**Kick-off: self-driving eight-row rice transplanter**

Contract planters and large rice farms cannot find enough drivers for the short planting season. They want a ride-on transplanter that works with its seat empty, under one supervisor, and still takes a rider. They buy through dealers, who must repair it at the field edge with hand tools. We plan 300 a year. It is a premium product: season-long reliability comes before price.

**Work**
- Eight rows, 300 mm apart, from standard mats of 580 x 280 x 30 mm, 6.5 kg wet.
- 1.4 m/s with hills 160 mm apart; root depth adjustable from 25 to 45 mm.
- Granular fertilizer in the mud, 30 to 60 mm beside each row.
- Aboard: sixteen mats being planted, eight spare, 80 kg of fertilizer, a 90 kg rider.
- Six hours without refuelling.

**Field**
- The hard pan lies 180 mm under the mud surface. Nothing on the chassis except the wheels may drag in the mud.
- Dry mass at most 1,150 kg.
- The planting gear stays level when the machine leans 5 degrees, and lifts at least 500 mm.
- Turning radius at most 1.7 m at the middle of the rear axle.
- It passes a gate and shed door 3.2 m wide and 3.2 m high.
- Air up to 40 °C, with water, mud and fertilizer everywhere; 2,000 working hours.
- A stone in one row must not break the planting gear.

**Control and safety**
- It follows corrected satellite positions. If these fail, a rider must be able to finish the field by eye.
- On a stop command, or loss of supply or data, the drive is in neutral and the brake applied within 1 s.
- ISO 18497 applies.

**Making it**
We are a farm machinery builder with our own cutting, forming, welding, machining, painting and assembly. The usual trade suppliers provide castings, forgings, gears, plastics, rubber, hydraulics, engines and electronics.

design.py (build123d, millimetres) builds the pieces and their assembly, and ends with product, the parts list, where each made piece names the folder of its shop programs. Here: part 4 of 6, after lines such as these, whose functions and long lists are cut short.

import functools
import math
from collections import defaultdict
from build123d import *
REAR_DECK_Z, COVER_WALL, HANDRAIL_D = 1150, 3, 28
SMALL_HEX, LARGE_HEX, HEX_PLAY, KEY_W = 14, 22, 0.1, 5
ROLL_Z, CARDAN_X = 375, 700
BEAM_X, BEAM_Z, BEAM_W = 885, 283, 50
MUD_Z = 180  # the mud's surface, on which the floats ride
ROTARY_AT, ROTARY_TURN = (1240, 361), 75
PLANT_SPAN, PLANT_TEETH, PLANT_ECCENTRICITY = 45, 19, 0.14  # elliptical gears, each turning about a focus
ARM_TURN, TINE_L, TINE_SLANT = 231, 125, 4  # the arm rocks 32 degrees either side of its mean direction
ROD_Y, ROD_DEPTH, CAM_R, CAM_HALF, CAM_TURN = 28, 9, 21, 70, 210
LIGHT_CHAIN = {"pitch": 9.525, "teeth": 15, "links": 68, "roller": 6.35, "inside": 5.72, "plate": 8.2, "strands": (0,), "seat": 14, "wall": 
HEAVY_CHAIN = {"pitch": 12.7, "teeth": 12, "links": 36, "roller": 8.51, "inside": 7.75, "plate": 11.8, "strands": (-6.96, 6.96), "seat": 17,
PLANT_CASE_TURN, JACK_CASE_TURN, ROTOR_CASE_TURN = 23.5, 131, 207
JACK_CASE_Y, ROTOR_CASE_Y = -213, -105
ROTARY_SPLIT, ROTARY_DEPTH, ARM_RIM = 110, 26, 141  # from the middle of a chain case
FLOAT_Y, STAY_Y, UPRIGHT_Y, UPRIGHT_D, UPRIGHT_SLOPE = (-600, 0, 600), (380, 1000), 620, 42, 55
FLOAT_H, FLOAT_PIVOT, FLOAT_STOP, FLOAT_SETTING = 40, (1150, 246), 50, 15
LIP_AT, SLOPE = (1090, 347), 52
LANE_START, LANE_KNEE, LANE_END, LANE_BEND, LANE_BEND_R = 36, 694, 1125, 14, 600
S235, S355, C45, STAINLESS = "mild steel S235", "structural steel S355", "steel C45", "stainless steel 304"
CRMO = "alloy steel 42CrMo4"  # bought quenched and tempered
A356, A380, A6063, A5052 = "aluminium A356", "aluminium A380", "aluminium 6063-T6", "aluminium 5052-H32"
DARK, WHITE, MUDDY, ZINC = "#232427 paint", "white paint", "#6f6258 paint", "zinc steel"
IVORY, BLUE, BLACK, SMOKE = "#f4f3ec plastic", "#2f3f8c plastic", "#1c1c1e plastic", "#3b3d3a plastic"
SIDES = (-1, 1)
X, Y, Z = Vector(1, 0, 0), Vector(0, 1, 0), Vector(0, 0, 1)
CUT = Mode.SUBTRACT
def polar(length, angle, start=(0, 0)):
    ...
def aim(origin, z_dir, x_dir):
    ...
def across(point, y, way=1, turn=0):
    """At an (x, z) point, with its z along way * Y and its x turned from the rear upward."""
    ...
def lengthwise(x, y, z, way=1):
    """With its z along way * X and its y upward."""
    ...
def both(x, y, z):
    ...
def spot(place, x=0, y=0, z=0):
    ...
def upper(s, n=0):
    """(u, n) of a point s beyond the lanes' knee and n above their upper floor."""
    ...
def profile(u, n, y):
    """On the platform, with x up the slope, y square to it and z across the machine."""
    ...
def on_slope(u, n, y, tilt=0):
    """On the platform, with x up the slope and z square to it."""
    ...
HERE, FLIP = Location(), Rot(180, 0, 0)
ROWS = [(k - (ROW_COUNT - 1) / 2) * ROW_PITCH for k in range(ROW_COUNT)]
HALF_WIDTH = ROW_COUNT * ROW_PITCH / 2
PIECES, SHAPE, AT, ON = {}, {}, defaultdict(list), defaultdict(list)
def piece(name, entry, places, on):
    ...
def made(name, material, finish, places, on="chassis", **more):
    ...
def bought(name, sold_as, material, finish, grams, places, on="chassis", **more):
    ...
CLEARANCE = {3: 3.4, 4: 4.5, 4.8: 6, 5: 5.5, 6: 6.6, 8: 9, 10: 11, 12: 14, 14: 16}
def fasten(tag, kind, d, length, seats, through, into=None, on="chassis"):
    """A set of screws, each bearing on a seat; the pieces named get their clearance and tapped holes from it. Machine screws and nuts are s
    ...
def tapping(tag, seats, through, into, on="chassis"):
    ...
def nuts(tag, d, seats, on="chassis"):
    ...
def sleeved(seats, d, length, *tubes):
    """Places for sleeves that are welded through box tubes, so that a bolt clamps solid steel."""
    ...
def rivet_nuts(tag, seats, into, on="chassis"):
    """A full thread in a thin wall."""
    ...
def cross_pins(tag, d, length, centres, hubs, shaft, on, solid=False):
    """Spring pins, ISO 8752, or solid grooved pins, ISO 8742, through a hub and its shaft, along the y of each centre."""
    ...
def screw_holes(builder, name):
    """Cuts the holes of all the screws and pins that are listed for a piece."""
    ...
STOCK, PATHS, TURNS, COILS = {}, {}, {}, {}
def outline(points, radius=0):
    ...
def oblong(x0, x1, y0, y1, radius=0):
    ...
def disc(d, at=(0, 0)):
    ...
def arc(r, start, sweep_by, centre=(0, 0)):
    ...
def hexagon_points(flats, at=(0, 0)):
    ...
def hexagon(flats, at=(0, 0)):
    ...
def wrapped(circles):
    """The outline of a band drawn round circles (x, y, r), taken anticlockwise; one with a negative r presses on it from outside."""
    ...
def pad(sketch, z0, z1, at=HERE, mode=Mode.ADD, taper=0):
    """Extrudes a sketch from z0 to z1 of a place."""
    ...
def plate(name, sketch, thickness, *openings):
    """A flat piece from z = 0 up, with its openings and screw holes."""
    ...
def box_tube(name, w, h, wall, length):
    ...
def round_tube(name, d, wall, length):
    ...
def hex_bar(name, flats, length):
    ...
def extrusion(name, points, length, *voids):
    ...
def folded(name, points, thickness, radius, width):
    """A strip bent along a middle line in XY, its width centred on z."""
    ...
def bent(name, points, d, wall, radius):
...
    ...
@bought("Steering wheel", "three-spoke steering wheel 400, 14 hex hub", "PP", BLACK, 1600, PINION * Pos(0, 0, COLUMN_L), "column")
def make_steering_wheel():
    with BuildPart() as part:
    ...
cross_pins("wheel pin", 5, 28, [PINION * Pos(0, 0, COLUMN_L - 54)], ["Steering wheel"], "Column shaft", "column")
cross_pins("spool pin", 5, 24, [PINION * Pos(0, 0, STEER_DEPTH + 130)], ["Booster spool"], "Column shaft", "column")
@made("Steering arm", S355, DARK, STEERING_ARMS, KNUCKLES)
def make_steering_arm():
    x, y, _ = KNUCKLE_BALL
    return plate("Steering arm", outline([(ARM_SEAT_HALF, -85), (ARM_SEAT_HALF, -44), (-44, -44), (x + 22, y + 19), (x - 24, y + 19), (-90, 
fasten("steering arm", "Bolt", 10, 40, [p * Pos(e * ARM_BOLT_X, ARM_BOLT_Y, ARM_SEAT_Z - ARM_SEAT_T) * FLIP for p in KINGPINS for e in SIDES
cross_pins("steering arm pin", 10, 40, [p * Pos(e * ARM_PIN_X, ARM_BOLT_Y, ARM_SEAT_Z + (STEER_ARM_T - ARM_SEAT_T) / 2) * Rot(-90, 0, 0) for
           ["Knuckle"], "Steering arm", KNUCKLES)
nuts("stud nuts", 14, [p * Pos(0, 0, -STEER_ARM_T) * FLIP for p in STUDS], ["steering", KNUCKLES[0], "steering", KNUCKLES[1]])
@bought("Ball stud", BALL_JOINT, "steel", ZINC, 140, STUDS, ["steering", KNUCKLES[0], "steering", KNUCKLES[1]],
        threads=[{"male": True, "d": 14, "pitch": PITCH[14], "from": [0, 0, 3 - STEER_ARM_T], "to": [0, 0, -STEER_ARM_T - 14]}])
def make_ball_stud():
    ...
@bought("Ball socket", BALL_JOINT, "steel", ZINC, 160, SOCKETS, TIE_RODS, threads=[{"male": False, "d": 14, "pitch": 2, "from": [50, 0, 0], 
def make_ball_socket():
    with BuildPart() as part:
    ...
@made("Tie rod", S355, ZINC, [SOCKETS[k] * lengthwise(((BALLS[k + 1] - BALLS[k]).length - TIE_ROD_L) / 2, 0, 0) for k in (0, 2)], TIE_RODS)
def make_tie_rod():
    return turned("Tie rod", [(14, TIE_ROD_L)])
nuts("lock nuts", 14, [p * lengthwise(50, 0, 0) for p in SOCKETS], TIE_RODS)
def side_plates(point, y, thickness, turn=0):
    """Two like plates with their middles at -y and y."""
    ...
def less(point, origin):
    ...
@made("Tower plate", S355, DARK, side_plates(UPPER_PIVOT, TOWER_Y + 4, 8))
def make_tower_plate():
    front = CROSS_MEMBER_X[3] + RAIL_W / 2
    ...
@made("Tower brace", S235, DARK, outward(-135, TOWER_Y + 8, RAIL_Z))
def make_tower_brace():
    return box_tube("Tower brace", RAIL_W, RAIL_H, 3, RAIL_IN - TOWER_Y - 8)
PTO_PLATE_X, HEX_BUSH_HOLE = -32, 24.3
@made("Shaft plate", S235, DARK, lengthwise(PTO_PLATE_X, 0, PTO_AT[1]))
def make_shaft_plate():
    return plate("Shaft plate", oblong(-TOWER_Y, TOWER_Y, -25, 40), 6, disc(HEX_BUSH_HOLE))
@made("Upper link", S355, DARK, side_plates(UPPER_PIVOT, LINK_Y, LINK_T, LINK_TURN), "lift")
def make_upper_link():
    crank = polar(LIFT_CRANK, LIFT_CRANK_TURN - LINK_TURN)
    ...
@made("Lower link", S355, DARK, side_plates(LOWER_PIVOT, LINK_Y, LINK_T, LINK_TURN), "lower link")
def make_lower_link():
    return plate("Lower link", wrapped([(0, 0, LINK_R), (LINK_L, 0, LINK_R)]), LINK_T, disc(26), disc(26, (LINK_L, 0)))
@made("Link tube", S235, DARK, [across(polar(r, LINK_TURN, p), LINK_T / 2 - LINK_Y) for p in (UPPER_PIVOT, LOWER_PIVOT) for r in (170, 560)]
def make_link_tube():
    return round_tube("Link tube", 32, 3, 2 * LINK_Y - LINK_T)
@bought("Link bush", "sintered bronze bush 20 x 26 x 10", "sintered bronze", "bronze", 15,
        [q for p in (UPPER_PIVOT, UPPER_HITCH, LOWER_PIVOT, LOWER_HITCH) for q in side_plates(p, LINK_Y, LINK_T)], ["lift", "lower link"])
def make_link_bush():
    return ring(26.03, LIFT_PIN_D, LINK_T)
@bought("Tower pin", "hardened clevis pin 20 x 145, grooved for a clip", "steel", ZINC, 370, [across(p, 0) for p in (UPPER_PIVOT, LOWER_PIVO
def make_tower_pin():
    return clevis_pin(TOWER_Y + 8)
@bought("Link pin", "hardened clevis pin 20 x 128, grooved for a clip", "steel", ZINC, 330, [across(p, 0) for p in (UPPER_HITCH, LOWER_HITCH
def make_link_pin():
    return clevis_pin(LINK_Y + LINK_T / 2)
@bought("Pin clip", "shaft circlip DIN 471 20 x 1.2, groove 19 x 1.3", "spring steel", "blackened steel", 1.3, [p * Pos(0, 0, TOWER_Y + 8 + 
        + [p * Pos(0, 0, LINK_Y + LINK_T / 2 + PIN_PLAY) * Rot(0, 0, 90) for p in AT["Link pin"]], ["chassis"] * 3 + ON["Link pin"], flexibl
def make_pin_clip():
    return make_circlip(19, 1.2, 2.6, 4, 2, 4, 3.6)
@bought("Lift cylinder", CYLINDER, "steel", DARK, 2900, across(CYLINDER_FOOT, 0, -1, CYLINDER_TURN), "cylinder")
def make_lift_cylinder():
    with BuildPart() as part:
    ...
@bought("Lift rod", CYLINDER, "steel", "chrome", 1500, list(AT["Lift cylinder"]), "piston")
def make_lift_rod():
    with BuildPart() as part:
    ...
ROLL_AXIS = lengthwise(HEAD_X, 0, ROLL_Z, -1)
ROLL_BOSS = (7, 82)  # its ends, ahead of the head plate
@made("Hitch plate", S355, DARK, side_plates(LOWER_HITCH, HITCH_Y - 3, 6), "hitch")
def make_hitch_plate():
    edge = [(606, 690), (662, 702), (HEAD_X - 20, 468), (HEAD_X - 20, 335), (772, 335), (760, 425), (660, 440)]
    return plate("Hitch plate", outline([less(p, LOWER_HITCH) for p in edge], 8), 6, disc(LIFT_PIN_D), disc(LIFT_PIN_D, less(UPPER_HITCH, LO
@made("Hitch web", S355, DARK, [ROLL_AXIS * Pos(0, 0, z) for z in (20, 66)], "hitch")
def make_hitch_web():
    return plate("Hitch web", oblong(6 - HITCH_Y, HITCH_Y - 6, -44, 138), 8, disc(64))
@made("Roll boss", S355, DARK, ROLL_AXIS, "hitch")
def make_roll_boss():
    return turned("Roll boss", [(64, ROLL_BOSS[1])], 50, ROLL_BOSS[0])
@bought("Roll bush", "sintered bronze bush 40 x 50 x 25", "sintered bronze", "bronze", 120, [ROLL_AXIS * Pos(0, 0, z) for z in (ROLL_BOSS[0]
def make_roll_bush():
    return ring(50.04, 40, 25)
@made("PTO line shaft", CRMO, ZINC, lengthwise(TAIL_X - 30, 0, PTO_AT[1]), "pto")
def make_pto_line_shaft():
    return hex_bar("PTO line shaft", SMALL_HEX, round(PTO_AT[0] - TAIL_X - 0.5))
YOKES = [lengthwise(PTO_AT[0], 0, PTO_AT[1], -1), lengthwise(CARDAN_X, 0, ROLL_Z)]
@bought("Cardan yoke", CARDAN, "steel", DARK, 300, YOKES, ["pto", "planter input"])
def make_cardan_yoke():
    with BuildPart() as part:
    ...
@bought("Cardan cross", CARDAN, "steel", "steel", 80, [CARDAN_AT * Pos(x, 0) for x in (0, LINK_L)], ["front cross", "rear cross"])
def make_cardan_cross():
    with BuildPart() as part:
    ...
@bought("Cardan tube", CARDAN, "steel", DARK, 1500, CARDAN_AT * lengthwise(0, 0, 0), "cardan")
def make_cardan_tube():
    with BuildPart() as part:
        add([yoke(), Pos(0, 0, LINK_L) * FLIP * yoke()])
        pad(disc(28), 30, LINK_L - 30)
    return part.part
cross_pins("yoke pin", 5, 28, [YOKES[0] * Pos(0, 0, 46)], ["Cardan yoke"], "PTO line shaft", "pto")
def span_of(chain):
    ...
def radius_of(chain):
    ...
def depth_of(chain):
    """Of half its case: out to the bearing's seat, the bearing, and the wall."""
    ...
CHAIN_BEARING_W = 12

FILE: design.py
CROSS_AT = polar(-span_of(LIGHT_CHAIN), PLANT_CASE_TURN, ROTARY_AT)
JACK_AT = polar(span_of(HEAVY_CHAIN), JACK_CASE_TURN, CROSS_AT)
ROTOR_AT = polar(span_of(LIGHT_CHAIN), ROTOR_CASE_TURN, JACK_AT)
CHAIN_DEPTH, CHAIN_SHOULDER = depth_of(LIGHT_CHAIN), LIGHT_CHAIN["seat"] + CHAIN_BEARING_W
BEAM, BEAM_TOP = (BEAM_X, BEAM_Z), BEAM_Z + BEAM_W / 2
UNIT_Y = [(a + b) / 2 for a, b in zip(ROWS[::2], ROWS[1::2])]
ROTARIES = [f"rotary {k + 1}" for k in range(len(UNIT_Y))]


@made("Planter beam", S355, DARK, across(BEAM, -HALF_WIDTH), "planter")
def make_planter_beam():
    return box_tube("Planter beam", BEAM_W, BEAM_W, 3, 2 * HALF_WIDTH)


@made("Head plate", S355, DARK, lengthwise(HEAD_X, 0, ROLL_Z), "planter")
def make_head_plate():
    low = BEAM_Z - 20 - ROLL_Z
    return plate("Head plate", outline([(-55, low), (120, low), (120, -30), (312, 10), (312, 86), (280, 86), (250, 48), (-55, 48)], 6), 8, disc(24))


@made("Roll pin", S355, "steel", ROLL_AXIS, "planter")
def make_roll_pin():
    return turned("Roll pin", [(54, ROLL_BOSS[0] - 0.3), (39.94, ROLL_BOSS[1] + 0.2), (37.5, ROLL_BOSS[1] + 2.05), (39.94, ROLL_BOSS[1] + 7)], 24)


@bought("Roll clip", "shaft circlip DIN 471 40 x 1.75, groove 37.5 x 1.85", "spring steel", "blackened steel", 6.5, ROLL_AXIS * Pos(0, 0, ROLL_BOSS[1] + 0.25) * Rot(0, 0, 90), "planter", flexible=True)
def make_roll_clip():
    return make_circlip(37.5, 1.75, 4.4, 6, 2.5, 5, 5.6)


FEED_GEARBOX = "bevel T gearbox 1:1 with torque limiter set to 100 N m, 14 hex hollow output"
JACK_SETBACK = JACK_AT[0] - HEAD_X - 8


@bought("Feed gearbox", FEED_GEARBOX, "aluminium", "aluminium", 3200, across(JACK_AT, 0, -1), "planter")
def make_feed_gearbox():
    with BuildPart() as part:
        pad(oblong(-JACK_SETBACK, 42, -44, 44, 4), -46, 46)
        pad(disc(28.2), -46, 46, mode=CUT)
        pad(disc(44.2), -22.05, -13.95, mode=CUT)
        pad(disc(20.2), 0, 50, lengthwise(0, ROLL_Z - JACK_AT[1], 0, -1), CUT)
        screw_holes(part, "Feed gearbox")
    return part.part


@bought("Feed gearbox input", FEED_GEARBOX, "steel", "steel", 500, YOKES[1], "planter input")
def make_feed_gearbox_input():
    return stub_shaft("", 20, JACK_AT[0] - CARDAN_X - 14.3, 58, 30.5, SMALL_HEX)


@bought("Feed gearbox sleeve", FEED_GEARBOX, "steel", "steel", 450, across(JACK_AT, 0, 1, ROTARY_TURN), "jack shaft")
def make_feed_gearbox_sleeve():
    return turned("", [(28, 14), (44, 22), (28, 48)], start=-48, socket=SMALL_SOCKET)


fasten("feed gearbox", "Bolt", 8, 20, [ROLL_AXIS * Pos(e * 32, s * 32) for e in SIDES for s in SIDES], ["Head plate"], "Feed gearbox", "planter")
JACK_ENDS = (JACK_CASE_Y - depth_of(HEAVY_CHAIN), 88)
CROSS_END = UNIT_Y[-1] + CHAIN_DEPTH + 10


@made("Jack shaft", CRMO, ZINC, across(JACK_AT, JACK_ENDS[0], 1, ROTARY_TURN), "jack shaft")
def make_jack_shaft():
    return hex_bar("Jack shaft", SMALL_HEX, JACK_ENDS[1] - JACK_ENDS[0])


@made("Cross shaft", CRMO, "blackened steel", across(CROSS_AT, -CROSS_END, 1, ROTARY_TURN), "cross shaft")
def make_cross_shaft():
    return hex_bar("Cross shaft", SMALL_HEX, 2 * CROSS_END)


cross_pins("cross pin", 4, 20, [across(CROSS_AT, s * (CROSS_END - 7.5), 1, ROTARY_TURN) for s in SIDES], [], "Cross shaft", "cross shaft")


CHAIN_CASES = [across(CROSS_AT, y, -1, PLANT_CASE_TURN) for y in UNIT_Y] + [across(CROSS_AT, JACK_CASE_Y, -1, JACK_CASE_TURN), across(JACK_AT, ROTOR_CASE_Y, -1, ROTOR_CASE_TURN)]
CHAIN_KINDS = [*[LIGHT_CHAIN] * len(UNIT_Y), HEAVY_CHAIN, LIGHT_CHAIN]
SPANS, LIGHT_CASES = [span_of(chain) for chain in CHAIN_KINDS], CHAIN_CASES[:4] + CHAIN_CASES[5:]
CASES, COVERS = ["Chain case", "Transfer case"], ["Chain cover", "Transfer cover"]
SPROCKETS = [Pos(spot(p, e * span)) * across((0, 0), 0, -1, ROTARY_TURN + 60 * e) for p, span in zip(CHAIN_CASES, SPANS) for e in (0, 1)]
SPROCKET_BODIES = [b for r in ROTARIES for b in ("cross shaft", r)] + ["cross shaft", "jack shaft", "jack shaft", "rotor"]
CHAIN_CASE_R, CHAIN_EAR, CHAIN_EAR_T, SLEEVE_KEYWAY_R = 37, 47, 8, 18.3


def chain_case_half(name, chain, stock, keyway=None):
    """keyway: the direction of the keyway for the sun sleeve."""
    ends, depth = (0, span_of(chain)), depth_of(chain)
    bores = [(x, 0, *bore) for x in ends for bore in ((42, chain["seat"] + CHAIN_BEARING_W), (32, depth))]
    with BuildPart() as part:
        add(case_half(name, bores, circles=[(x, 0, CHAIN_CASE_R) for x in ends], depth=depth, wall=4, ears=[(x, s * CHAIN_EAR, s * 90) for x in ends for s in SIDES],
                      ear=(8, CHAIN_EAR_T), bosses=[(x, 0, 50, chain["seat"] + 1, 29, depth + 1) for x in ends], stock=stock))
        if keyway is not None:
            pad(oblong(0, SLEEVE_KEYWAY_R, -KEY_W / 2, KEY_W / 2), 0, -depth, Pos(ends[1], 0) * Rot(0, 0, keyway), CUT)
    return part.part


@made("Chain case", A356, "aluminium", LIGHT_CASES, "planter")
def make_chain_case():
    return chain_case_half("Chain case", LIGHT_CHAIN, 1, -PLANT_CASE_TURN)


@made("Chain cover", A356, "aluminium", [p * FLIP for p in LIGHT_CASES], "planter")
def make_chain_cover():
    return chain_case_half("Chain cover", LIGHT_CHAIN, 1, PLANT_CASE_TURN)


@made("Transfer case", A356, "aluminium", CHAIN_CASES[4], "planter")
def make_transfer_case():
    return chain_case_half("Transfer case", HEAVY_CHAIN, 2)


@made("Transfer cover", A356, "aluminium", CHAIN_CASES[4] * FLIP, "planter")
def make_transfer_cover():
    return chain_case_half("Transfer cover", HEAVY_CHAIN, 2)


CHAIN_BEARINGS = [p * Pos(0, 0, z) for k, p in enumerate(SPROCKETS) for z in (-CHAIN_KINDS[k // 2]["seat"] - CHAIN_BEARING_W, CHAIN_KINDS[k // 2]["seat"])]
CHAIN_BEARING = "sealed ball bearing 6004-2RS with 14 hex bore, 42 x 12"


@bought("Chain bearing", CHAIN_BEARING, "steel", "steel", 50, CHAIN_BEARINGS, "planter")
def make_chain_bearing():
    return outer_ring(42.03, 27, CHAIN_BEARING_W)


@bought("Chain bearing ring", CHAIN_BEARING, "steel", "steel", 35, CHAIN_BEARINGS, SPROCKET_BODIES)
def make_chain_bearing_ring():
    return inner_ring(27, CHAIN_BEARING_W, socket=SMALL_SOCKET)


def sprocket(chain, *solids):
    r, roller, half = radius_of(chain), chain["roller"], 0.46 * chain["inside"]
    with BuildSketch() as teeth:
        Circle(r + 0.27 * roller)
        with PolarLocations(r, chain["teeth"], 90):
            Circle(0.52 * roller, mode=CUT)
        with PolarLocations(r + 0.35 * roller, chain["teeth"], 90):
            Circle(0.68 * roller, mode=CUT)
    with BuildPart() as part:
        pad(disc(26), -chain["seat"], chain["seat"])
        for z in chain["strands"]:
            pad(teeth.sketch, z - half, z + half)
        for solid in solids:
            add(solid)
        pad(hexagon(SMALL_SOCKET), -chain["seat"], chain["seat"], mode=CUT)
    return part.part


@bought("Sprocket", "sprocket 06B-1, 15 teeth, 14 hex bore", "steel", "steel", 130, SPROCKETS[1:8:2] + SPROCKETS[10:], ROTARIES + SPROCKET_BODIES[10:])
def make_sprocket():
    return sprocket(LIGHT_CHAIN)


@bought("Safety sprocket", "sprocket 06B-1, 15 teeth, 14 hex bore, on a ball-detent torque limiter, 25 N m, that re-engages in one position", "steel", "steel", 310, SPROCKETS[:8:2], "cross shaft")
def make_safety_sprocket():
    """Lets one pair of rows stand when a tine meets a stone, and takes it up again in time."""
    return sprocket(LIGHT_CHAIN, *[turn * turned("", [(54, 13)], start=6) for turn in (HERE, FLIP)])


@bought("Transfer sprocket", "duplex sprocket 08B-2, 12 hardened teeth, 14 hex bore", "steel", "steel", 230, SPROCKETS[8:10], SPROCKET_BODIES[8:10])
def make_transfer_sprocket():
    return sprocket(HEAVY_CHAIN)


def roller_chain(chain, case_turn):
    span, r, step, half = span_of(chain), radius_of(chain), 360 / chain["teeth"], chain["inside"] / 2
    run, rollers = span / chain["pitch"], [k + (case_turn - ROTARY_TURN) / step % 1 for k in range(chain["links"] // 2)]
    pins = [(k * chain["pitch"], r) if k < run else polar(r, 90 - (k - run) * step, (span, 0)) for k in rollers]
    with BuildSketch() as plates:
        for s, mode in ((1, Mode.ADD), (-1, CUT)):
            add(wrapped([(x, 0, r + s * chain["plate"] / 2) for x in (0, span)]), mode=mode)
    with BuildPart() as part:
        with BuildSketch():
            with Locations(*pins, *[(span - x, -y) for x, y in pins]):
                Circle(chain["roller"] / 2)
        extrude(amount=max(chain["strands"]) + half + 1, both=True)
        for z in chain["strands"]:
            for s in SIDES:
                pad(plates.sketch, z + s * half, z + s * (half + 2.6))
    return part.part


@bought("Chain", f"roller chain 06B-1, simplex, {LIGHT_CHAIN['links']} pitches", "steel", "grey steel", 265, CHAIN_CASES[:4], "planter")
def make_chain():
    return roller_chain(LIGHT_CHAIN, PLANT_CASE_TURN)


@bought("Rotor chain", f"roller chain 06B-1, simplex, {LIGHT_CHAIN['links']} pitches", "steel", "grey steel", 265, CHAIN_CASES[5], "planter")
def make_rotor_chain():
    return roller_chain(LIGHT_CHAIN, ROTOR_CASE_TURN)


@bought("Transfer chain", f"roller chain 08B-2, duplex, {HEAVY_CHAIN['links']} pitches", "steel", "grey steel", 620, CHAIN_CASES[4], "planter")
def make_transfer_chain():
    """Breaks at 31 kN: 13 times its pull at the rated 60 N m."""
    return roller_chain(HEAVY_CHAIN, JACK_CASE_TURN)


BRACKET_T = 6


def case_bracket(name, sketch, start, turn, chain):
    """A fork round one end of a chain case, about the middle of the beam."""
    ends = [less(p, BEAM) for p in (start, polar(span_of(chain), turn, start))]
    return plate(name, sketch, BRACKET_T, wrapped([(*p, CHAIN_CASE_R + 1) for p in ends]))


def standing_fork(r, front=-5):
    x, z = less(JACK_AT, BEAM)
    with BuildSketch() as sketch:
        add([disc(2 * r, (x, z)), oblong(front, 21, BEAM_W / 2, z)])
    return sketch.sketch


@made("Case bracket", S355, DARK, [across(BEAM, y + CHAIN_EAR_T + BRACKET_T, -1) for y in UNIT_Y], "planter")
def make_case_bracket():
    return case_bracket("Case bracket", outline([(BEAM_W / 2, -21), (BEAM_W / 2, 21), (88, 36), (112, 34), (158, -68), (146, -80), (90, -80)], 3), CROSS_AT, PLANT_CASE_TURN, LIGHT_CHAIN)


@made("Jack bracket", S355, DARK, across(BEAM, JACK_CASE_Y + CHAIN_EAR_T + BRACKET_T, -1), "planter")
def make_jack_bracket():
    return case_bracket("Jack bracket", standing_fork(60, -21), CROSS_AT, JACK_CASE_TURN, HEAVY_CHAIN)


@made("Rotor bracket", S355, DARK, across(BEAM, ROTOR_CASE_Y + CHAIN_EAR_T + BRACKET_T, -1), "planter")
def make_rotor_bracket():
    return case_bracket("Rotor bracket", standing_fork(60), JACK_AT, ROTOR_CASE_TURN, LIGHT_CHAIN)


HELD_END = [0, 0, 0, 0, 1, 0]
fasten("chain case", "Cap screw", 6, 16, [p * q * FLIP for p, span, e in zip(CHAIN_CASES, SPANS, HELD_END) for q in both((1 - e) * span, CHAIN_EAR, -CHAIN_EAR_T)], CASES, COVERS, "planter")
fasten("case bracket", "Cap screw", 6, 22, [p * q * FLIP for p, span, e in zip(CHAIN_CASES, SPANS, HELD_END) for q in both(e * span, CHAIN_EAR, -CHAIN_EAR_T - BRACKET_T)],
       [*CASES, "Case bracket", "Jack bracket", "Rotor bracket"], COVERS, "planter")


# ---------------------------------------------------------------- rotary cases and planting arms, inside

GEAR_HALF, BOSS_TOP, ROTARY_R, CAM_HEX = 6, 6.3, 32, 19
GEAR_A, GEAR_B = PLANT_SPAN / 2, PLANT_SPAN / 2 * math.sqrt(1 - PLANT_ECCENTRICITY ** 2)  # half axes of the pitch ellipse


def geared(turn, meshes):
    """How far a gear has turned in its rotary case, so many meshes from the fixed sun, when the case stands at turn."""
    c, s = polar(1, turn / 2)
    return 2 * math.degrees(math.atan2(((1 + PLANT_ECCENTRICITY) / (1 - PLANT_ECCENTRICITY)) ** meshes * s, c))


# The tine cuts an 11 mm slice right through the mat, swings it upright by 52 degrees, and sets it 35 deep.
ROTARY = [across(ROTARY_AT, y + w * ROTARY_SPLIT, w, ROTARY_TURN) for y in UNIT_Y for w in SIDES]
SUNS = [across(ROTARY_AT, y + w * ROTARY_SPLIT, w) for y in UNIT_Y for w in SIDES]
ROTARY_ENDS = [p * Rot(0, 0, a) for p in ROTARY for a in (0, 180)]
ARM_SITES = [(y, w, ROTARY_TURN + a) for y in UNIT_Y for w in SIDES for a in (0, 180)]
IDLER_AT = [across(polar(PLANT_SPAN, a, ROTARY_AT), y + w * ROTARY_SPLIT, w, a + geared(a, 1)) for y, w, a in ARM_SITES]
PLANET_AT = [across(polar(2 * PLANT_SPAN, a, ROTARY_AT), y + w * ROTARY_SPLIT, w, a - geared(a, 2)) for y, w, a in ARM_SITES]
ARM_AT = [across(polar(2 * PLANT_SPAN, a, ROTARY_AT), y + w * ARM_RIM, -1, a - geared(a, 2) + ARM_TURN) for y, w, a in ARM_SITES]
ARM_HANDS = [w for _, w, _ in ARM_SITES]
ARMS, IDLERS, PUSHERS = ([f"{name} {k + 1}" for k in range(len(ARM_AT))] for name in ("arm", "idler", "push rod"))
ROTARY_EARS = [(e * 52, s * (ROTARY_R + 6), s * 90) for e in SIDES for s in SIDES]


@made("Rotary shaft", CRMO, ZINC, [across(ROTARY_AT, y - ROTARY_SPLIT - ROTARY_DEPTH, 1, ROTARY_TURN) for y in UNIT_Y], ROTARIES)
def make_rotary_shaft():
    return hex_bar("Rotary shaft", SMALL_HEX, 2 * (ROTARY_SPLIT + ROTARY_DEPTH))


SLEEVE_END = CHAIN_SHOULDER + 0.5 - ROTARY_SPLIT
SUN_KEYSEAT, SLEEVE_KEYSEAT, PLANET_KEYSEAT = (10, -2.5, 2.5), (13, SLEEVE_END + 3.5, SLEEVE_END + 10.5), (5, -2.5, 2.5)  # floor, and the centres of the ends


@made("Sun sleeve", "stainless steel 420", "stainless steel", SUNS, "planter")
def make_sun_sleeve():
    with BuildPart() as part:
        add(turned("Sun sleeve", [(32.05, CHAIN_DEPTH - ROTARY_SPLIT), (38, -ROTARY_DEPTH - 1), (24.95, -GEAR_HALF), (24.04, GEAR_HALF)], 17, SLEEVE_END))
        keyseat(*SUN_KEYSEAT)
        keyseat(*SLEEVE_KEYSEAT)
    return part.part


def parallel_key(seat):
    with BuildPart() as key:
        with BuildSketch():
            SlotCenterToCenter(seat[2] - seat[1], KEY_W)
        extrude(amount=KEY_W)
        chamfer(key.faces().sort_by(Axis.Z)[0].edges() + key.faces().sort_by(Axis.Z)[-1].edges(), 0.3)
    return key.part


def in_keyseat(seat, shafts):
    return [p * aim((seat[0], 0, sum(seat[1:]) / 2), X, Z) for p in shafts]


@bought("Sleeve key", "parallel key DIN6885 A 5 x 5 x 12, steel C45", C45, "steel", 2.14, in_keyseat(SLEEVE_KEYSEAT, SUNS), "planter")
def make_sleeve_key():
    return parallel_key(SLEEVE_KEYSEAT)


@bought("Gear key", "parallel key DIN6885 A 5 x 5 x 10, steel C45", C45, "steel", 1.75, in_keyseat(PLANET_KEYSEAT, PLANET_AT) + in_keyseat(SUN_KEYSEAT, SUNS), ARMS + ["planter"] * len(SUNS))
def make_gear_key():
    return parallel_key(SUN_KEYSEAT)


def rotary_half(name, hub, hub_core, centre_bore, end_boss, end_bore):
    bosses = [(0, 0, hub, BOSS_TOP, hub_core, ROTARY_DEPTH + 1)]
    bores = [(0, 0, centre_bore, ROTARY_DEPTH)]
    for e in SIDES:
        bosses += [(e * PLANT_SPAN, 0, 19, BOSS_TOP, 10.8, 22), (e * 2 * PLANT_SPAN, 0, end_boss, BOSS_TOP, end_bore[0] - 1.2, end_bore[1] + 1)]
        bores += [(e * PLANT_SPAN, 0, 12, 17), (e * 2 * PLANT_SPAN, 0, *end_bore)]
    return case_half(name, bores, circles=[(e * 2 * PLANT_SPAN, 0, ROTARY_R) for e in SIDES], depth=ROTARY_DEPTH, wall=3, ears=ROTARY_EARS, ear=(6, 6), bosses=bosses, stock=0.5)


@made("Rotary case", A380, "aluminium", ROTARY, ROTARIES)
def make_rotary_case():
    return rotary_half("Rotary case", 39, 30.8, 32, 29, (22, 21))


@made("Rotary cover", A380, "aluminium", [p * FLIP for p in ROTARY], ROTARIES)
def make_rotary_cover():
    with BuildPart() as part:
        add(rotary_half("Rotary cover", 23, 13, SMALL_HEX, 28, (CAM_HEX - 0.2, ROTARY_DEPTH)))
        pad(hexagon(SMALL_SOCKET), 0, -ROTARY_DEPTH, mode=CUT)
        for e in SIDES:
            pad(hexagon(CAM_HEX, (e * 2 * PLANT_SPAN, 0)), 0, -ROTARY_DEPTH, mode=CUT)
    return part.part


fasten("rotary case", "Cap screw", 5, 12, [p * Pos(x, y, 6) for p in ROTARY for x, y, _ in ROTARY_EARS], ["Rotary cover"], "Rotary case", ROTARIES)
# The pin is solid and plugs both walls of the cover; its ends are sealed with liquid gasket.
cross_pins("rotary pin", 5, 60, [p * Pos(0, 0, 15) for p in ROTARY], ["Rotary cover"], "Rotary shaft", ROTARIES, solid=True)


@bought("Sleeve bush", "sintered bronze bush 25 x 32 x 12", "sintered bronze", "bronze", 25,
        [p * Pos(0, 0, -BOSS_TOP - 12) for p in ROTARY] + [SECTOR * Pos(0, 0, z) for z in (PITMAN_TUBE_END, -9.3)], ROTARIES + ["chassis"])
def make_sleeve_bush():
    return ring(32.04, 25, 12)


@bought("Sleeve seal", "shaft seal 25 x 32 x 6", "rubber NBR", "black rubber", 5, [p * Pos(0, 0, -ROTARY_DEPTH) for p in ROTARY], ROTARIES)
def make_sleeve_seal():
    return ring(32.04, 24.95, 6)


def on_ellipse(r, angle):
    """Carries a point of a round gear over to the pitch ellipse of the same girth, which has a focus at the origin and its far end on +x."""
    along = math.radians(angle)
    t = along + PLANT_ECCENTRICITY ** 2 / 8 * math.sin(2 * along)
    normal = math.degrees(math.atan2(GEAR_A * math.sin(t), GEAR_B * math.cos(t)))
    return polar(r - (GEAR_A + GEAR_B) / 2, normal, (GEAR_A * (PLANT_ECCENTRICITY + math.cos(t)), GEAR_B * math.sin(t)))


def keyway(seat):
    return oblong(0, seat[0] + KEY_W + 0.3, -KEY_W / 2 - 0.02, KEY_W / 2 + 0.02, 0.5)


def planting_gear(bore, seat=None):
    """The tooth at its far end goes into the gap at the near end of the next gear; a key times it on its shaft."""
    with BuildPart() as part:
        pad(toothed((GEAR_A + GEAR_B) / PLANT_TEETH, PLANT_TEETH, backlash=0.35, at=on_ellipse), -GEAR_HALF, GEAR_HALF)
        pad(disc(bore), -GEAR_HALF, GEAR_HALF, mode=CUT)
        if seat:
            pad(keyway(seat), -GEAR_HALF, GEAR_HALF, mode=CUT)
    return part.part


@made("Sun gear", "sintered steel", "grey steel", SUNS, "planter")
def make_sun_gear():
    return planting_gear(24, SUN_KEYSEAT)


@made("Idler gear", "sintered steel", "grey steel", IDLER_AT, IDLERS)
def make_idler_gear():
    return planting_gear(12)


@made("Planet gear", "sintered steel", "grey steel", PLANET_AT, ARMS)
def make_planet_gear():
    return planting_gear(16, PLANET_KEYSEAT)


@bought("Idler pin", "hardened parallel pin 12 f7 x 34", "steel", "steel", 30, [p * Pos(PLANT_SPAN, 0) for p in ROTARY_ENDS], ROTARIES)
def make_idler_pin():
    return turned("", [(11.96, 16.9)], start=-16.9)


@bought("Arm bush", "sintered bronze bush 18 x 22 x 12", "sintered bronze", "bronze", 10, [p * Pos(2 * PLANT_SPAN, 0, -BOSS_TOP - 12) for p in ROTARY_ENDS], ROTARIES)
def make_arm_bush():
    return ring(22.04, 18, 12)


ARM_GAP, ARM_DEPTH, ARM_ROOM, ARM_HUB, ARM_LID_T, CAM_NECK = ARM_RIM - ROTARY_SPLIT, 22, 19, 34, 4, 22
ARM_TAIL, ARM_NOSE, ARM_BACK, SPRING_CHANNEL = (-28, 8), 72, ROD_Y + 11, (16, 57)
ARM_EARS, ARM_EAR_T = [(27, -14, -27), (4, 43.5, 90), (51, 43.5, 90)], 4
BUFFER_X, FINGER_T, FINGER_TIP = (-1, 3), 6, 11.5
ROD_STROKE = round(math.sqrt(CAM_R ** 2 - FINGER_TIP ** 2) + BUFFER_X[0], 1)


def arm_places(w):
    """The rims of the arms of one hand, each with its z toward the rotary case, and their bodies."""
    return [p * (HERE if w > 0 else FLIP) for p, hand in zip(ARM_AT, ARM_HANDS) if hand == w], [arm for arm, hand in zip(ARMS, ARM_HANDS) if hand == w]


def on_rods(x):
    """On the axis of each push rod, with z toward the tine's tip."""
    return [p * lengthwise(x, ROD_Y, -w * ROD_DEPTH) for p, w in zip(ARM_AT, ARM_HANDS)]


@made("Cam", "sintered steel", "grey steel", [across(polar(2 * PLANT_SPAN, a, ROTARY_AT), y + w * ROTARY_SPLIT, w, a + CAM_TURN) for y, w, a in ARM_SITES], ROTARIES)
def make_cam():
    """Fast in the rotary cover, where it is also the arm's bearing. Its lobe draws the push rod back ahead of the pick, and drops it at the bottom of the stroke."""
    with BuildSketch() as lobe:
        add(Face(Wire([arc(CAM_R, -CAM_HALF, 2 * CAM_HALF), *[Edge.make_line((0, 0), polar(CAM_R, s * CAM_HALF)) for s in SIDES]])))
        add(disc(CAM_NECK))
        fillet(lobe.vertices().filter_by(lambda v: abs(v.Y) > 1), 1)
    with BuildPart() as part:
        pad(outline(hexagon_points(CAM_HEX + 0.04), 1), ROTARY_DEPTH - 6, ROTARY_DEPTH, Rot(0, 0, CAM_TURN))
        pad(disc(CAM_NECK), ROTARY_DEPTH, ARM_GAP + 1)
        pad(lobe.sketch, ARM_GAP + 1, ARM_GAP + 16)
        pad(disc(12), 0, 50, mode=CUT)
    return part.part


@made("Arm shaft", C45, "steel", PLANET_AT, ARMS)
def make_arm_shaft():
    with BuildPart() as part:
        add(turned("Arm shaft", [(17.96, -GEAR_HALF), (16.03, GEAR_HALF), (11.96, ARM_GAP + ARM_HUB)], start=-18))
        keyseat(*PLANET_KEYSEAT)
    return part.part


def arm_sketch(w, r, corners, ears=()):
    """A disc joined to a polygon, with ears (x, y, angle); w = -1 mirrors it."""
    with BuildSketch() as sketch:
        add([disc(2 * r), outline([(x, w * y) for x, y in corners])])
        fillet(sketch.vertices(), 1.2)
        for x, y, angle in ears:
            add(wrapped([(x, w * y, 4.5), (*polar(-10, w * angle, (x, w * y)), 7)]))
    return sketch.sketch


def arm_outline(w, ears=()):
    shoulder = SPRING_CHANNEL[1] + 2.5
    seat = ARM_TAIL[1] + (shoulder - ARM_TAIL[0]) * math.tan(math.radians(TINE_SLANT))
    nose = [(shoulder, ROD_Y - 8.5), (ARM_NOSE, ROD_Y - 8.5), (ARM_NOSE, ROD_Y + 8.5), (shoulder + 2, ROD_Y + 8.5)]
    return arm_sketch(w, CAM_R + 5, [ARM_TAIL, (shoulder, seat), *nose, (shoulder, ARM_BACK), (ARM_TAIL[0], ARM_BACK)], ears)


def arm_casting(w):
    """The arm as die-cast: a cam room and a spring channel, which its lid shuts."""
    with BuildPart() as part:
        pad(arm_outline(w), 0, -ARM_DEPTH, taper=CAST_DRAFT)
        for x, y, angle in ARM_EARS:
            pad(wrapped([(x, w * y, 4.5), (*polar(-10, w * angle, (x, w * y)), 7)]), 0, -ARM_EAR_T, taper=CAST_DRAFT)
        pad(disc(21), -ARM_DEPTH, -ARM_HUB, taper=CAST_DRAFT)
        room = [(ARM_TAIL[0] + 2.5, FINGER_TIP - 1), (BUFFER_X[1] + 0.3, FINGER_TIP - 1), (BUFFER_X[1] + 0.3, ROD_Y + 8), (ARM_TAIL[0] + 2.5, ROD_Y + 8)]
        pad(arm_sketch(w, CAM_R + 2, room), 0, -ARM_ROOM, mode=CUT, taper=CAST_DRAFT)
        pad(oblong(*SPRING_CHANNEL, w * (ROD_Y - 8), w * (ROD_Y + 8), 1.5), 0, -ARM_ROOM, mode=CUT, taper=CAST_DRAFT)
        pad(oblong(BUFFER_X[1] + 4, SPRING_CHANNEL[0] - 3.5, w * (ROD_Y - 3.5), w * (ROD_Y + 8), 1.5), 0, -ARM_ROOM, mode=CUT, taper=CAST_DRAFT)
        pad(oblong(SPRING_CHANNEL[1] + 2, ARM_NOSE + 5, 0, w * 50), -ARM_DEPTH, -ROD_DEPTH - 8.5, mode=CUT, taper=CAST_DRAFT)
        pad(disc(10.8), -ARM_ROOM, -ARM_HUB - 1, mode=CUT, taper=CAST_DRAFT)
    return part.part


def planting_arm(name, w):
    rod = lengthwise(0, w * ROD_Y, -ROD_DEPTH)
    with BuildPart() as part:
        add(arm_casting(w))
        pad(disc(12), 1 - ARM_ROOM, -ARM_HUB, mode=CUT)
        pad(disc(12), SPRING_CHANNEL[1] - 2, ARM_NOSE, rod, CUT)
        pad(disc(8), 0, ARM_NOSE, rod, CUT)
        screw_holes(part, name)
    return part.part


@made("Planting arm", A380, "aluminium", *arm_places(1))
def make_planting_arm():
    return planting_arm("Planting arm", 1)


@made("Mirrored planting arm", A380, "aluminium", *arm_places(-1))
def make_mirrored_planting_arm():
    return planting_arm("Mirrored planting arm", -1)


ARM_PIECES = ["Planting arm", "Mirrored planting arm"]
ARM_LIDS = [p * Pos(0, 0, min(w * ARM_LID_T, 0)) for p, w in zip(ARM_AT, ARM_HANDS)]
cross_pins("arm pin", 4, 20, [p * Pos(0, 0, ARM_GAP + 28) for p in PLANET_AT], ARM_PIECES, "Arm shaft", ARMS)


@made("Arm lid", S235, ZINC, ARM_LIDS, ARMS)
def make_arm_lid():
    """Shuts the grease in, on liquid gasket."""
    return plate("Arm lid", arm_outline(1, ARM_EARS), ARM_LID_T, disc(28))


@bought("Lid seal", "shaft seal 22 x 28 x 4", "rubber NBR", "black rubber", 2, ARM_LIDS, ARMS)
def make_lid_seal():
    return ring(28.2, CAM_NECK, ARM_LID_T)


fasten("arm lid", "Cap screw", 4, 8, [p * Pos(x, y, -w * ARM_EAR_T) * (FLIP if w > 0 else HERE) for p, w in zip(ARM_AT, ARM_HANDS) for x, y, _ in ARM_EARS], ARM_PIECES, "Arm lid", ARMS)
LEAN = math.tan(math.radians(CAST_DRAFT))


@made("Tine", "stainless steel 420", "stainless steel",
      [p * Pos(*ARM_TAIL) * Rot(0, 0, TINE_SLANT) * aim((-ARM_TAIL[0], ROD_DEPTH * LEAN, -w * ROD_DEPTH), (0, -1, -w * LEAN), X) for p, w in zip(ARM_AT, ARM_HANDS)], ARMS)
def make_tine():
    half = [(30, 8.5), (TINE_L - 30, 8.5), (TINE_L, 7), (TINE_L, 5), (TINE_L - 40, 3.5)]
    return plate("Tine", outline(half + [(x, -y) for x, y in half[::-1]], 0.8), 2)


fasten("tine", "Cap screw", 4, 8, [p * Pos(x, 0, 2) for p in AT["Tine"] for x in (38, 50)], ["Tine"], ARM_PIECES, ARMS)
ROD_TAIL = BUFFER_X[0] - FINGER_T  # when the rod is out, with its head level with the tine's tip
ROD_L, ROD_GROOVE = TINE_L - ROD_TAIL, (61, 61.95)
PUSH_RODS = on_rods(ROD_TAIL - ROD_STROKE)
SPRING_L = round(ROD_TAIL - ROD_STROKE + ROD_GROOVE[0] - SPRING_CHANNEL[0] - 0.5, 1)


@made("Push rod", STAINLESS, "stainless steel", PUSH_RODS, PUSHERS)
def make_push_rod():
    return turned("Push rod", [(7.92, ROD_GROOVE[0]), (7, ROD_GROOVE[1]), (7.92, ROD_L - 4), (16, ROD_L)], edge=0.2)


@made("Rod finger", C45, "blackened steel", PUSH_RODS, PUSHERS)
def make_rod_finger():
    """Rides on the cam; the lid and the arm's floor keep it from turning."""
    return plate("Rod finger", oblong(FINGER_TIP - ROD_Y, 6.5, -8.5, 8.5, 1), FINGER_T, disc(8))


cross_pins("finger pin", 2.5, 16, [p * Pos(0, 0, FINGER_T / 2) * Rot(0, 0, 90 - 90 * w) for p, w in zip(PUSH_RODS, ARM_HANDS)], ["Rod finger"], "Push rod", PUSHERS)


@piece("Rod clip", {"bought": "DIN6799 7"}, [p * Pos(0, 0, ROD_GROOVE[0]) * Rot(0, 0, -90 * w) for p, w in zip(PUSH_RODS, ARM_HANDS)], PUSHERS)
def make_rod_clip():
    return make_clip(7, 14, 0.9)


@made("Rod spring", STAINLESS, "stainless steel", [p * Pos(0, 0, ROD_GROOVE[0] - SPRING_L) for p in PUSH_RODS], ARMS)
def make_rod_spring():
    """Shoots the rod out with 35 N, and holds it on its buffer with 12."""
    return coil("Rod spring", 1.2, 11.5, 12, 46, SPRING_L)


@bought("Rod buffer", "rubber washer 12 x 8 x 4", "rubber NBR", "black rubber", 0.3, on_rods(BUFFER_X[0]), ARMS)
def make_rod_buffer():
    return ring(12, 8, BUFFER_X[1] - BUFFER_X[0])


@bought("Rod bush", "sintered bronze bush 8 x 12 x 10", "sintered bronze", "bronze", 4, on_rods(SPRING_CHANNEL[1] + 1), ARMS)
def make_rod_bush():
    return ring(12.04, 8, 10)


@bought("Rod seal", "wiper seal 8 x 12 x 3", "rubber NBR", "black rubber", 0.5, on_rods(ARM_NOSE - 3.6), ARMS)
def make_rod_seal():
    return ring(12.2, 7.92, 3)


# ---------------------------------------------------------------- floats, levelling rotor and guards

FLOATS = ["left float", "centre float", "right float"]


@made("Float", "HDPE", "#4a4640 plastic", [Pos(BEAM_X, y, MUD_Z + FLOAT_H / 2) for y in FLOAT_Y], FLOATS)
def make_float():
    with BuildPart() as part:
        add(float_body(0))
        add(float_body(4), mode=CUT)
        screw_holes(part, "Float")
    return part.part


def capsule(sketch, half_depth, edge, draft, inset):
    """A hollow moulding's body: a mound and its mirror image."""
    with BuildPart() as part:
        add(mound(sketch, half_depth, edge, draft, inset))
        mirror(about=Plane.XY)
    return part.part


def float_body(inset):
    half = [(-72, 165), (70, 165), (150, 68), (400, 58)]
    return capsule(outline(half + [(x, -y) for x, y in half[::-1]], 45), FLOAT_H / 2, 14, 5, inset)


FLOAT_PAD_T, FLOAT_BRACKET_T, FLOAT_ARM_T, FLOAT_TOP = 8, 5, 8, MUD_Z + FLOAT_H
FLOAT_LUG_Y, FLOAT_LUG_T, FLOAT_PLAY, FLOAT_SPRING_X, FLOAT_SPRING_L = 20.3, 4, 3, 960, 60
FLOAT_FACE_X = BEAM_X + BEAM_W / 2 + FLOAT_PAD_T


@made("Float pad", S355, DARK, [lengthwise(BEAM_X + BEAM_W / 2, y, BEAM_Z) for y in FLOAT_Y], "planter")
def make_float_pad():
    return plate("Float pad", oblong(-45, 45, -21, 21, 3), FLOAT_PAD_T)


@made("Float bracket", S355, ZINC, [lengthwise(FLOAT_FACE_X, y, BEAM_Z) for y in FLOAT_Y], "planter")
def make_float_bracket():
    slots = [wrapped([(s * 25, e * FLOAT_SETTING, CLEARANCE[6] / 2) for e in SIDES]) for s in SIDES]
    return plate("Float bracket", oblong(-45, 45, -30, 30, 5), FLOAT_BRACKET_T, *slots)


fasten("float bracket", "Bolt", 6, 12, [lengthwise(FLOAT_FACE_X + FLOAT_BRACKET_T, y + s * 25, BEAM_Z) for y in FLOAT_Y for s in SIDES], [], "Float pad", "planter")
FLOAT_HINGES = [across(FLOAT_PIVOT, y, -1) for y in FLOAT_Y]


@made("Float arm", S355, ZINC, [p * Pos(0, 0, -FLOAT_ARM_T / 2) for p in FLOAT_HINGES], "planter")
def make_float_arm():
    """Arches over the cross shaft at every setting; its tab holds the spring"""
    root, x, seat = FLOAT_FACE_X + FLOAT_BRACKET_T, FLOAT_SPRING_X, FLOAT_TOP + FLOAT_SPRING_L
    edge = [(root, 266), (x - 20, seat), (x - 6, seat), (x - 6, seat - 10), (x + 6, seat - 10), (x + 6, seat), (x + 16, seat), (x + 26, 288), (1040, 288), (1088, 232), (1166, 232), (1166, 258),
            (1070, 318), (x + 25, 318), (x - 5, 311), (root, 311)]
    return plate("Float arm", outline([less(p, FLOAT_PIVOT) for p in edge], 1), FLOAT_ARM_T, *[disc(16.2, (x, 0)) for x in (0, -FLOAT_STOP)])


@made("Float pin", S355, ZINC, [p * Pos(x, 0) for p in FLOAT_HINGES for x in (0, -FLOAT_STOP)], "planter")
def make_float_pin():
    """The rear one is the float's hinge, and the front one its stop"""
    shoulder, end = FLOAT_LUG_Y - 0.3, FLOAT_LUG_Y + FLOAT_LUG_T + 1
    return turned("Float pin", [(10, -shoulder), (16, shoulder), (10, end)], start=-end)


FLOAT_LUGS = [aim((FLOAT_PIVOT[0], y, FLOAT_TOP), X * s, Y * s) for y in FLOAT_Y for s in SIDES]


@made("Float lug", S235, ZINC, FLOAT_LUGS, FLOATS)
def make_float_lug():
    y, z, rise = FLOAT_LUG_Y + FLOAT_LUG_T / 2, FLOAT_LUG_T / 2, FLOAT_PIVOT[1] - FLOAT_TOP
    with BuildPart() as part:
        add(folded("Float lug", [(y, rise + 16), (y, z), (48, z)], FLOAT_LUG_T, 4, 2 * FLOAT_STOP + 32))
        for x in (-FLOAT_STOP, 0, FLOAT_STOP):
            pad(disc(10 + (2 * FLOAT_PLAY if x else 0.2), (rise, x)), 0, 30, lengthwise(0, 0, 0), CUT)
    return part.part


FLOAT_NUTS = [Pos(FLOAT_PIVOT[0] + e * 42, y + s * 38, FLOAT_TOP) for y in FLOAT_Y for e in SIDES for s in SIDES]
FLOAT_SPRINGS = [Pos(FLOAT_SPRING_X, y, FLOAT_TOP) for y in FLOAT_Y]
rivet_nuts("float nuts", FLOAT_NUTS, "Float", FLOATS)
fasten("float", "Bolt", 6, 16, [p * Pos(0, 0, FLOAT_LUG_T) for p in FLOAT_NUTS], ["Float lug"], on=FLOATS)
rivet_nuts("spring seat nuts", FLOAT_SPRINGS, "Float", FLOATS)
fasten("spring seat", "Cap screw", 6, 12, FLOAT_SPRINGS, [], on=FLOATS)


@made("Float spring", STAINLESS, "stainless steel", FLOAT_SPRINGS, "planter")
def make_float_spring():
    """Presses the float's nose through the water onto the mud with 48 N"""
    return coil("Float spring", 2, 19, 12, 80, FLOAT_SPRING_L)


ROTOR_Y, ROTOR_L, ROTOR_R, HANGER_Y = 155, 1010, 94, 1172

LOOSE_SOCKET = SMALL_HEX + 0.3  # as extruded


@made("Rotor hanger", S355, DARK, side_plates(BEAM, HANGER_Y, BRACKET_T), "planter")
def make_rotor_hanger():
    x, z = less(ROTOR_AT, BEAM)
    return plate("Rotor hanger", outline([(x - 24, z - 26), (-BEAM_W / 2, -21), (-BEAM_W / 2, 21), (x - 24, z + 22)], 3), BRACKET_T, disc(HEX_BUSH_HOLE, (x, z)))


@made("Rotor shaft", STAINLESS, "stainless steel", across(ROTOR_AT, -HANGER_Y - 40, 1, ROTARY_TURN), "rotor")
def make_rotor_shaft():
    return hex_bar("Rotor shaft", SMALL_HEX, 2 * HANGER_Y + 80)


# The pins keep the rotors and discs in their places.
cross_pins("rotor pin", 5, 28, [across(ROTOR_AT, s * y, -1, ROTARY_TURN) for y in (ROTOR_Y - 3, HANGER_Y + 31) for s in SIDES], [], "Rotor shaft", "rotor")


@made("Rotor", "PVC", "#37342f plastic", [across(ROTOR_AT, s * ROTOR_Y, s, ROTARY_TURN) for s in SIDES], "rotor")
def make_rotor():
    """Its paddles work 15 deep in the mud."""
    paddle = [(11, -2), (ROTOR_R, -2), (ROTOR_R, 18), (ROTOR_R - 4, 18), (ROTOR_R - 4, 2), (11, 2)]
    return extrusion("Rotor", [polar(y, 60 * k + 90, polar(x, 60 * k)) for k in range(6) for x, y in paddle], ROTOR_L, hexagon_points(LOOSE_SOCKET))


@made("Rotor disc", "acetal (POM)", IVORY, [across(ROTOR_AT, s * (HANGER_Y + 8), s, ROTARY_TURN) for s in SIDES], "rotor")
def make_rotor_disc():
    return plate("Rotor disc", disc(115), 20, hexagon(TIGHT_SOCKET), *[disc(14, polar(35, 60 * k + 30)) for k in range(6)])


GUARD_Y, GUARD_Z = 1400, 345


def guard(name, s):
    rise = GUARD_Z - BEAM_TOP - 11
    return bent(name, [(0, -s * 130, 0), (0, s * 60, 0), (-75, s * (GUARD_Y - HALF_WIDTH), rise), (325, s * (GUARD_Y - HALF_WIDTH), rise)], 22, 3, 45)


@made("Left guard", S355, WHITE, Pos(BEAM_X, -HALF_WIDTH, BEAM_TOP + 11), "planter")
def make_left_guard():
    return guard("Left guard", -1)


@made("Right guard", S355, WHITE, Pos(BEAM_X, HALF_WIDTH, BEAM_TOP + 11), "planter")
def make_right_guard():
    return guard("Right guard", 1)


GUARD_BOLTS = [p for y in (HALF_WIDTH - 110, HALF_WIDTH - 45) for p in both(BEAM_X, y, BEAM_TOP + 22)]
fasten("guard", "Bolt", 8, 80, GUARD_BOLTS, ["Left guard", "Right guard"], on="planter")
nuts("guard nuts", 8, [p * Pos(0, 0, -22 - BEAM_W) * FLIP for p in GUARD_BOLTS], "planter")


@bought("Guard plug", "ribbed tube plug for a 22 x 3 tube", "TPE", BLACK, 3, rod_tips("Left guard") + rod_tips("Right guard"), "planter")
def make_guard_plug():
    return turned("", [(22, 0), (16.2, 12)], start=-4, edge=1)


@made("Beam sleeve", S235, DARK, sleeved([p * Pos(0, 0, -22) for p in GUARD_BOLTS], 14, BEAM_W, "Planter beam"), "planter")
def make_beam_sleeve():
    return round_tube("Beam sleeve", 14, 2.5, BEAM_W)


@made("Guard leg", S235, WHITE, both(BEAM_X + 270, GUARD_Y, GUARD_Z - 116), "planter")
def make_guard_leg():
    return round_tube("Guard leg", 16, 0, 105)


OPENER_Y = [y + 45 * (-1) ** k for k, y in enumerate(ROWS)]
OPENER_D, OPENER_L, OPENER_MITRE = 30, 135, 60


@made("Opener", S235, DARK, [Pos(BEAM_X - (BEAM_W + OPENER_D) / 2, y, MUD_Z - 20) for y in OPENER_Y], "planter")
def make_opener():
    """Its round nose draws a furrow 45 deep, and its slanted mouth opens to the rear, up into the air, so that mud cannot plug it."""
    STOCK["Opener"] = {"type": "tube", "d": OPENER_D, "wall": 2}
    with BuildPart() as part:
        pad(disc(OPENER_D), -OPENER_D, OPENER_L)
        pad(disc(OPENER_D - 4), -OPENER_D, OPENER_L, mode=CUT)
        split(bisect_by=Plane(Rot(0, -OPENER_MITRE, 0)))
    return part.part


# ---------------------------------------------------------------- guide rail and seedling platform

STAY_TOP, GUIDE_L, NOTCH_W, NOTCH_U, SHOE_U, SHOE_H = BEAM_TOP + 30, 1350, 30, 26, 53, 15
FOOT_DROP = LIP_AT[1] - STAY_TOP


def foot_u(n):
    """Where the guide rail's level foot crosses the height n."""
    return -(FOOT_DROP + n * math.cos(math.radians(SLOPE))) / math.sin(math.radians(SLOPE))


@made("Rail stay", S235, DARK, [lengthwise(BEAM_X - 20, s * y, BEAM_TOP + 15) for s in SIDES for y in STAY_Y], "planter")
def make_rail_stay():
    return box_tube("Rail stay", 30, 30, 2.5, 216)


def guide_rail(name, notches):
    section = [(-4, 28), (0, 28), (0, 3), (33, 3), (33, -22), (72, -22), (72, -42), (foot_u(-42), -42), (foot_u(-10), -10), (-4, -8)]
    with BuildPart() as part:
        add(extrusion(name, section, GUIDE_L, [(3, -1), (29, -1), (29, -26), (68, -26), (68, -38), (28, -38), (3, -6)]))
        for z in notches:
            pad(oblong(-20, NOTCH_U, z - NOTCH_W / 2, z + NOTCH_W / 2, 9), -40, 50, Rot(90, 0, 0), CUT)
    return part.part


@made("Left guide rail", A6063, "aluminium", profile(0, 0, -GUIDE_L), "planter")
def make_left_guide_rail():
    return guide_rail("Left guide rail", [GUIDE_L + y for y in ROWS[:4]])


@made("Right guide rail", A6063, "aluminium", profile(0, 0, 0), "planter")
def make_right_guide_rail():
    return guide_rail("Right guide rail", ROWS[4:])


GUIDE_BOLTS = [Pos(BEAM_X + 172, s * y, BEAM_TOP) * FLIP for s in SIDES for y in STAY_Y]
fasten("guide rail", "Bolt", 6, 40, GUIDE_BOLTS, [], ["Left guide rail", "Right guide rail"], "planter")


@made("Stay sleeve", S235, DARK, sleeved(GUIDE_BOLTS, 12, 30, "Rail stay"), "planter")
def make_stay_sleeve():
    """Its wide bore lets the notches be set to the tines"""
    return round_tube("Stay sleeve", 12, 2, 30)


SLIDE_S, SLIDE_N = 135, -34
SHOE_TOP = spot(profile(*upper(SLIDE_S, SLIDE_N), 0))
UPRIGHT_WAY = Vector(-math.cos(math.radians(UPRIGHT_SLOPE)), 0, math.sin(math.radians(UPRIGHT_SLOPE)))
UPRIGHT_ENDS = [aim(SHOE_TOP + Y * s * UPRIGHT_Y - UPRIGHT_WAY * SHOE_H, UPRIGHT_WAY, Y) for s in SIDES]


@made("Upright", S355, "#b9bbbd paint", both(BEAM_X, UPRIGHT_Y, BEAM_TOP), "planter")
def make_upright():
    end = SHOE_TOP - UPRIGHT_WAY * (SHOE_H + 2) - Vector(BEAM_X, 0, BEAM_TOP)
    return bent("Upright", [(0, 0, 0), tuple(end - UPRIGHT_WAY * (end.X / UPRIGHT_WAY.X)), tuple(end)], UPRIGHT_D, 3, 2 * UPRIGHT_D)


@made("Upright gusset", S355, DARK, side_plates((BEAM_X, BEAM_TOP), UPRIGHT_Y, BRACKET_T), "planter")
def make_upright_gusset():
    """Ties the upright to the beam's front wall"""
    tube, wall = -UPRIGHT_D / 2, -BEAM_W / 2
    return plate("Upright gusset", outline([(wall, -45), (wall, 1), (tube, 1), (tube, 110), (tube - 8, 110), (wall - 30, 0), (wall - 12, -45)], 1), BRACKET_T)


@made("Upright cap", S235, "#b9bbbd paint", [p * Pos(0, 0, -2) for p in UPRIGHT_ENDS], "planter")
def make_upright_cap():
    return plate("Upright cap", disc(UPRIGHT_D), 2)


@made("Slide shoe", "acetal (POM)", IVORY, [on_slope(SHOE_U, -22, y) for y in UNIT_Y] + UPRIGHT_ENDS, "planter")
def make_slide_shoe():
    with BuildPart() as part:
        add(turned("Slide shoe", [(25.6, SHOE_H)], 6, edge=1))
        pad(disc(11), 6, SHOE_H, mode=CUT)
    return part.part

tapping("shoe", [p * Pos(0, 0, 6) for p in AT["Slide shoe"]], [], ["Left guide rail", "Right guide rail", "Upright cap"], "planter")
FLANGE_END = 94
TOP_RAIL = profile(*upper((LANE_END - LANE_KNEE) / math.cos(math.radians(LANE_BEND)) + 3, -COVER_WALL), 0) * Rot(0, 0, -LANE_BEND)


@made("Bottom rail", A6063, "aluminium", profile(0, 0, -HALF_WIDTH), "platform")
def make_bottom_rail():
    a, b = SHOE_U - 13.2, SHOE_U + 13.2
    return extrusion("Bottom rail", [(a - 3, -3), (FLANGE_END, -3), (FLANGE_END, -7), (b + 3, -7), (b + 3, -20), (b, -20), (b, -7), (a, -7), (a, -20), (a - 3, -20)], 2 * HALF_WIDTH)


MID_RAIL_U = 520


@made("Middle rail", A6063, "aluminium", profile(MID_RAIL_U, -COVER_WALL - 10, -HALF_WIDTH), "platform")
def make_middle_rail():
    return box_tube("Middle rail", 30, 20, 2, 2 * HALF_WIDTH)


@made("Slide rail", A6063, "aluminium", profile(*upper(SLIDE_S, SLIDE_N), -HALF_WIDTH) * Rot(0, 0, -LANE_BEND), "platform")
def make_slide_rail():
    turn, top = UPRIGHT_SLOPE - SLOPE + LANE_BEND, -SLIDE_N - COVER_WALL
    channel = [(4, 17.2), (4, -17.2), (-13, -17.2), (-13, -13.2), (0, -13.2), (0, 13.2), (-13, 13.2), (-13, 17.2), (0, 17.2)]
    channel = [polar(b, turn + 90, polar(a, turn)) for a, b in channel]
    back, front = channel[0][0], channel[-1][0]
    return extrusion("Slide rail", channel + [(front, top - 3), (-16, top - 3), (-16, top), (26, top), (26, top - 3), (back, top - 3)], 2 * HALF_WIDTH)
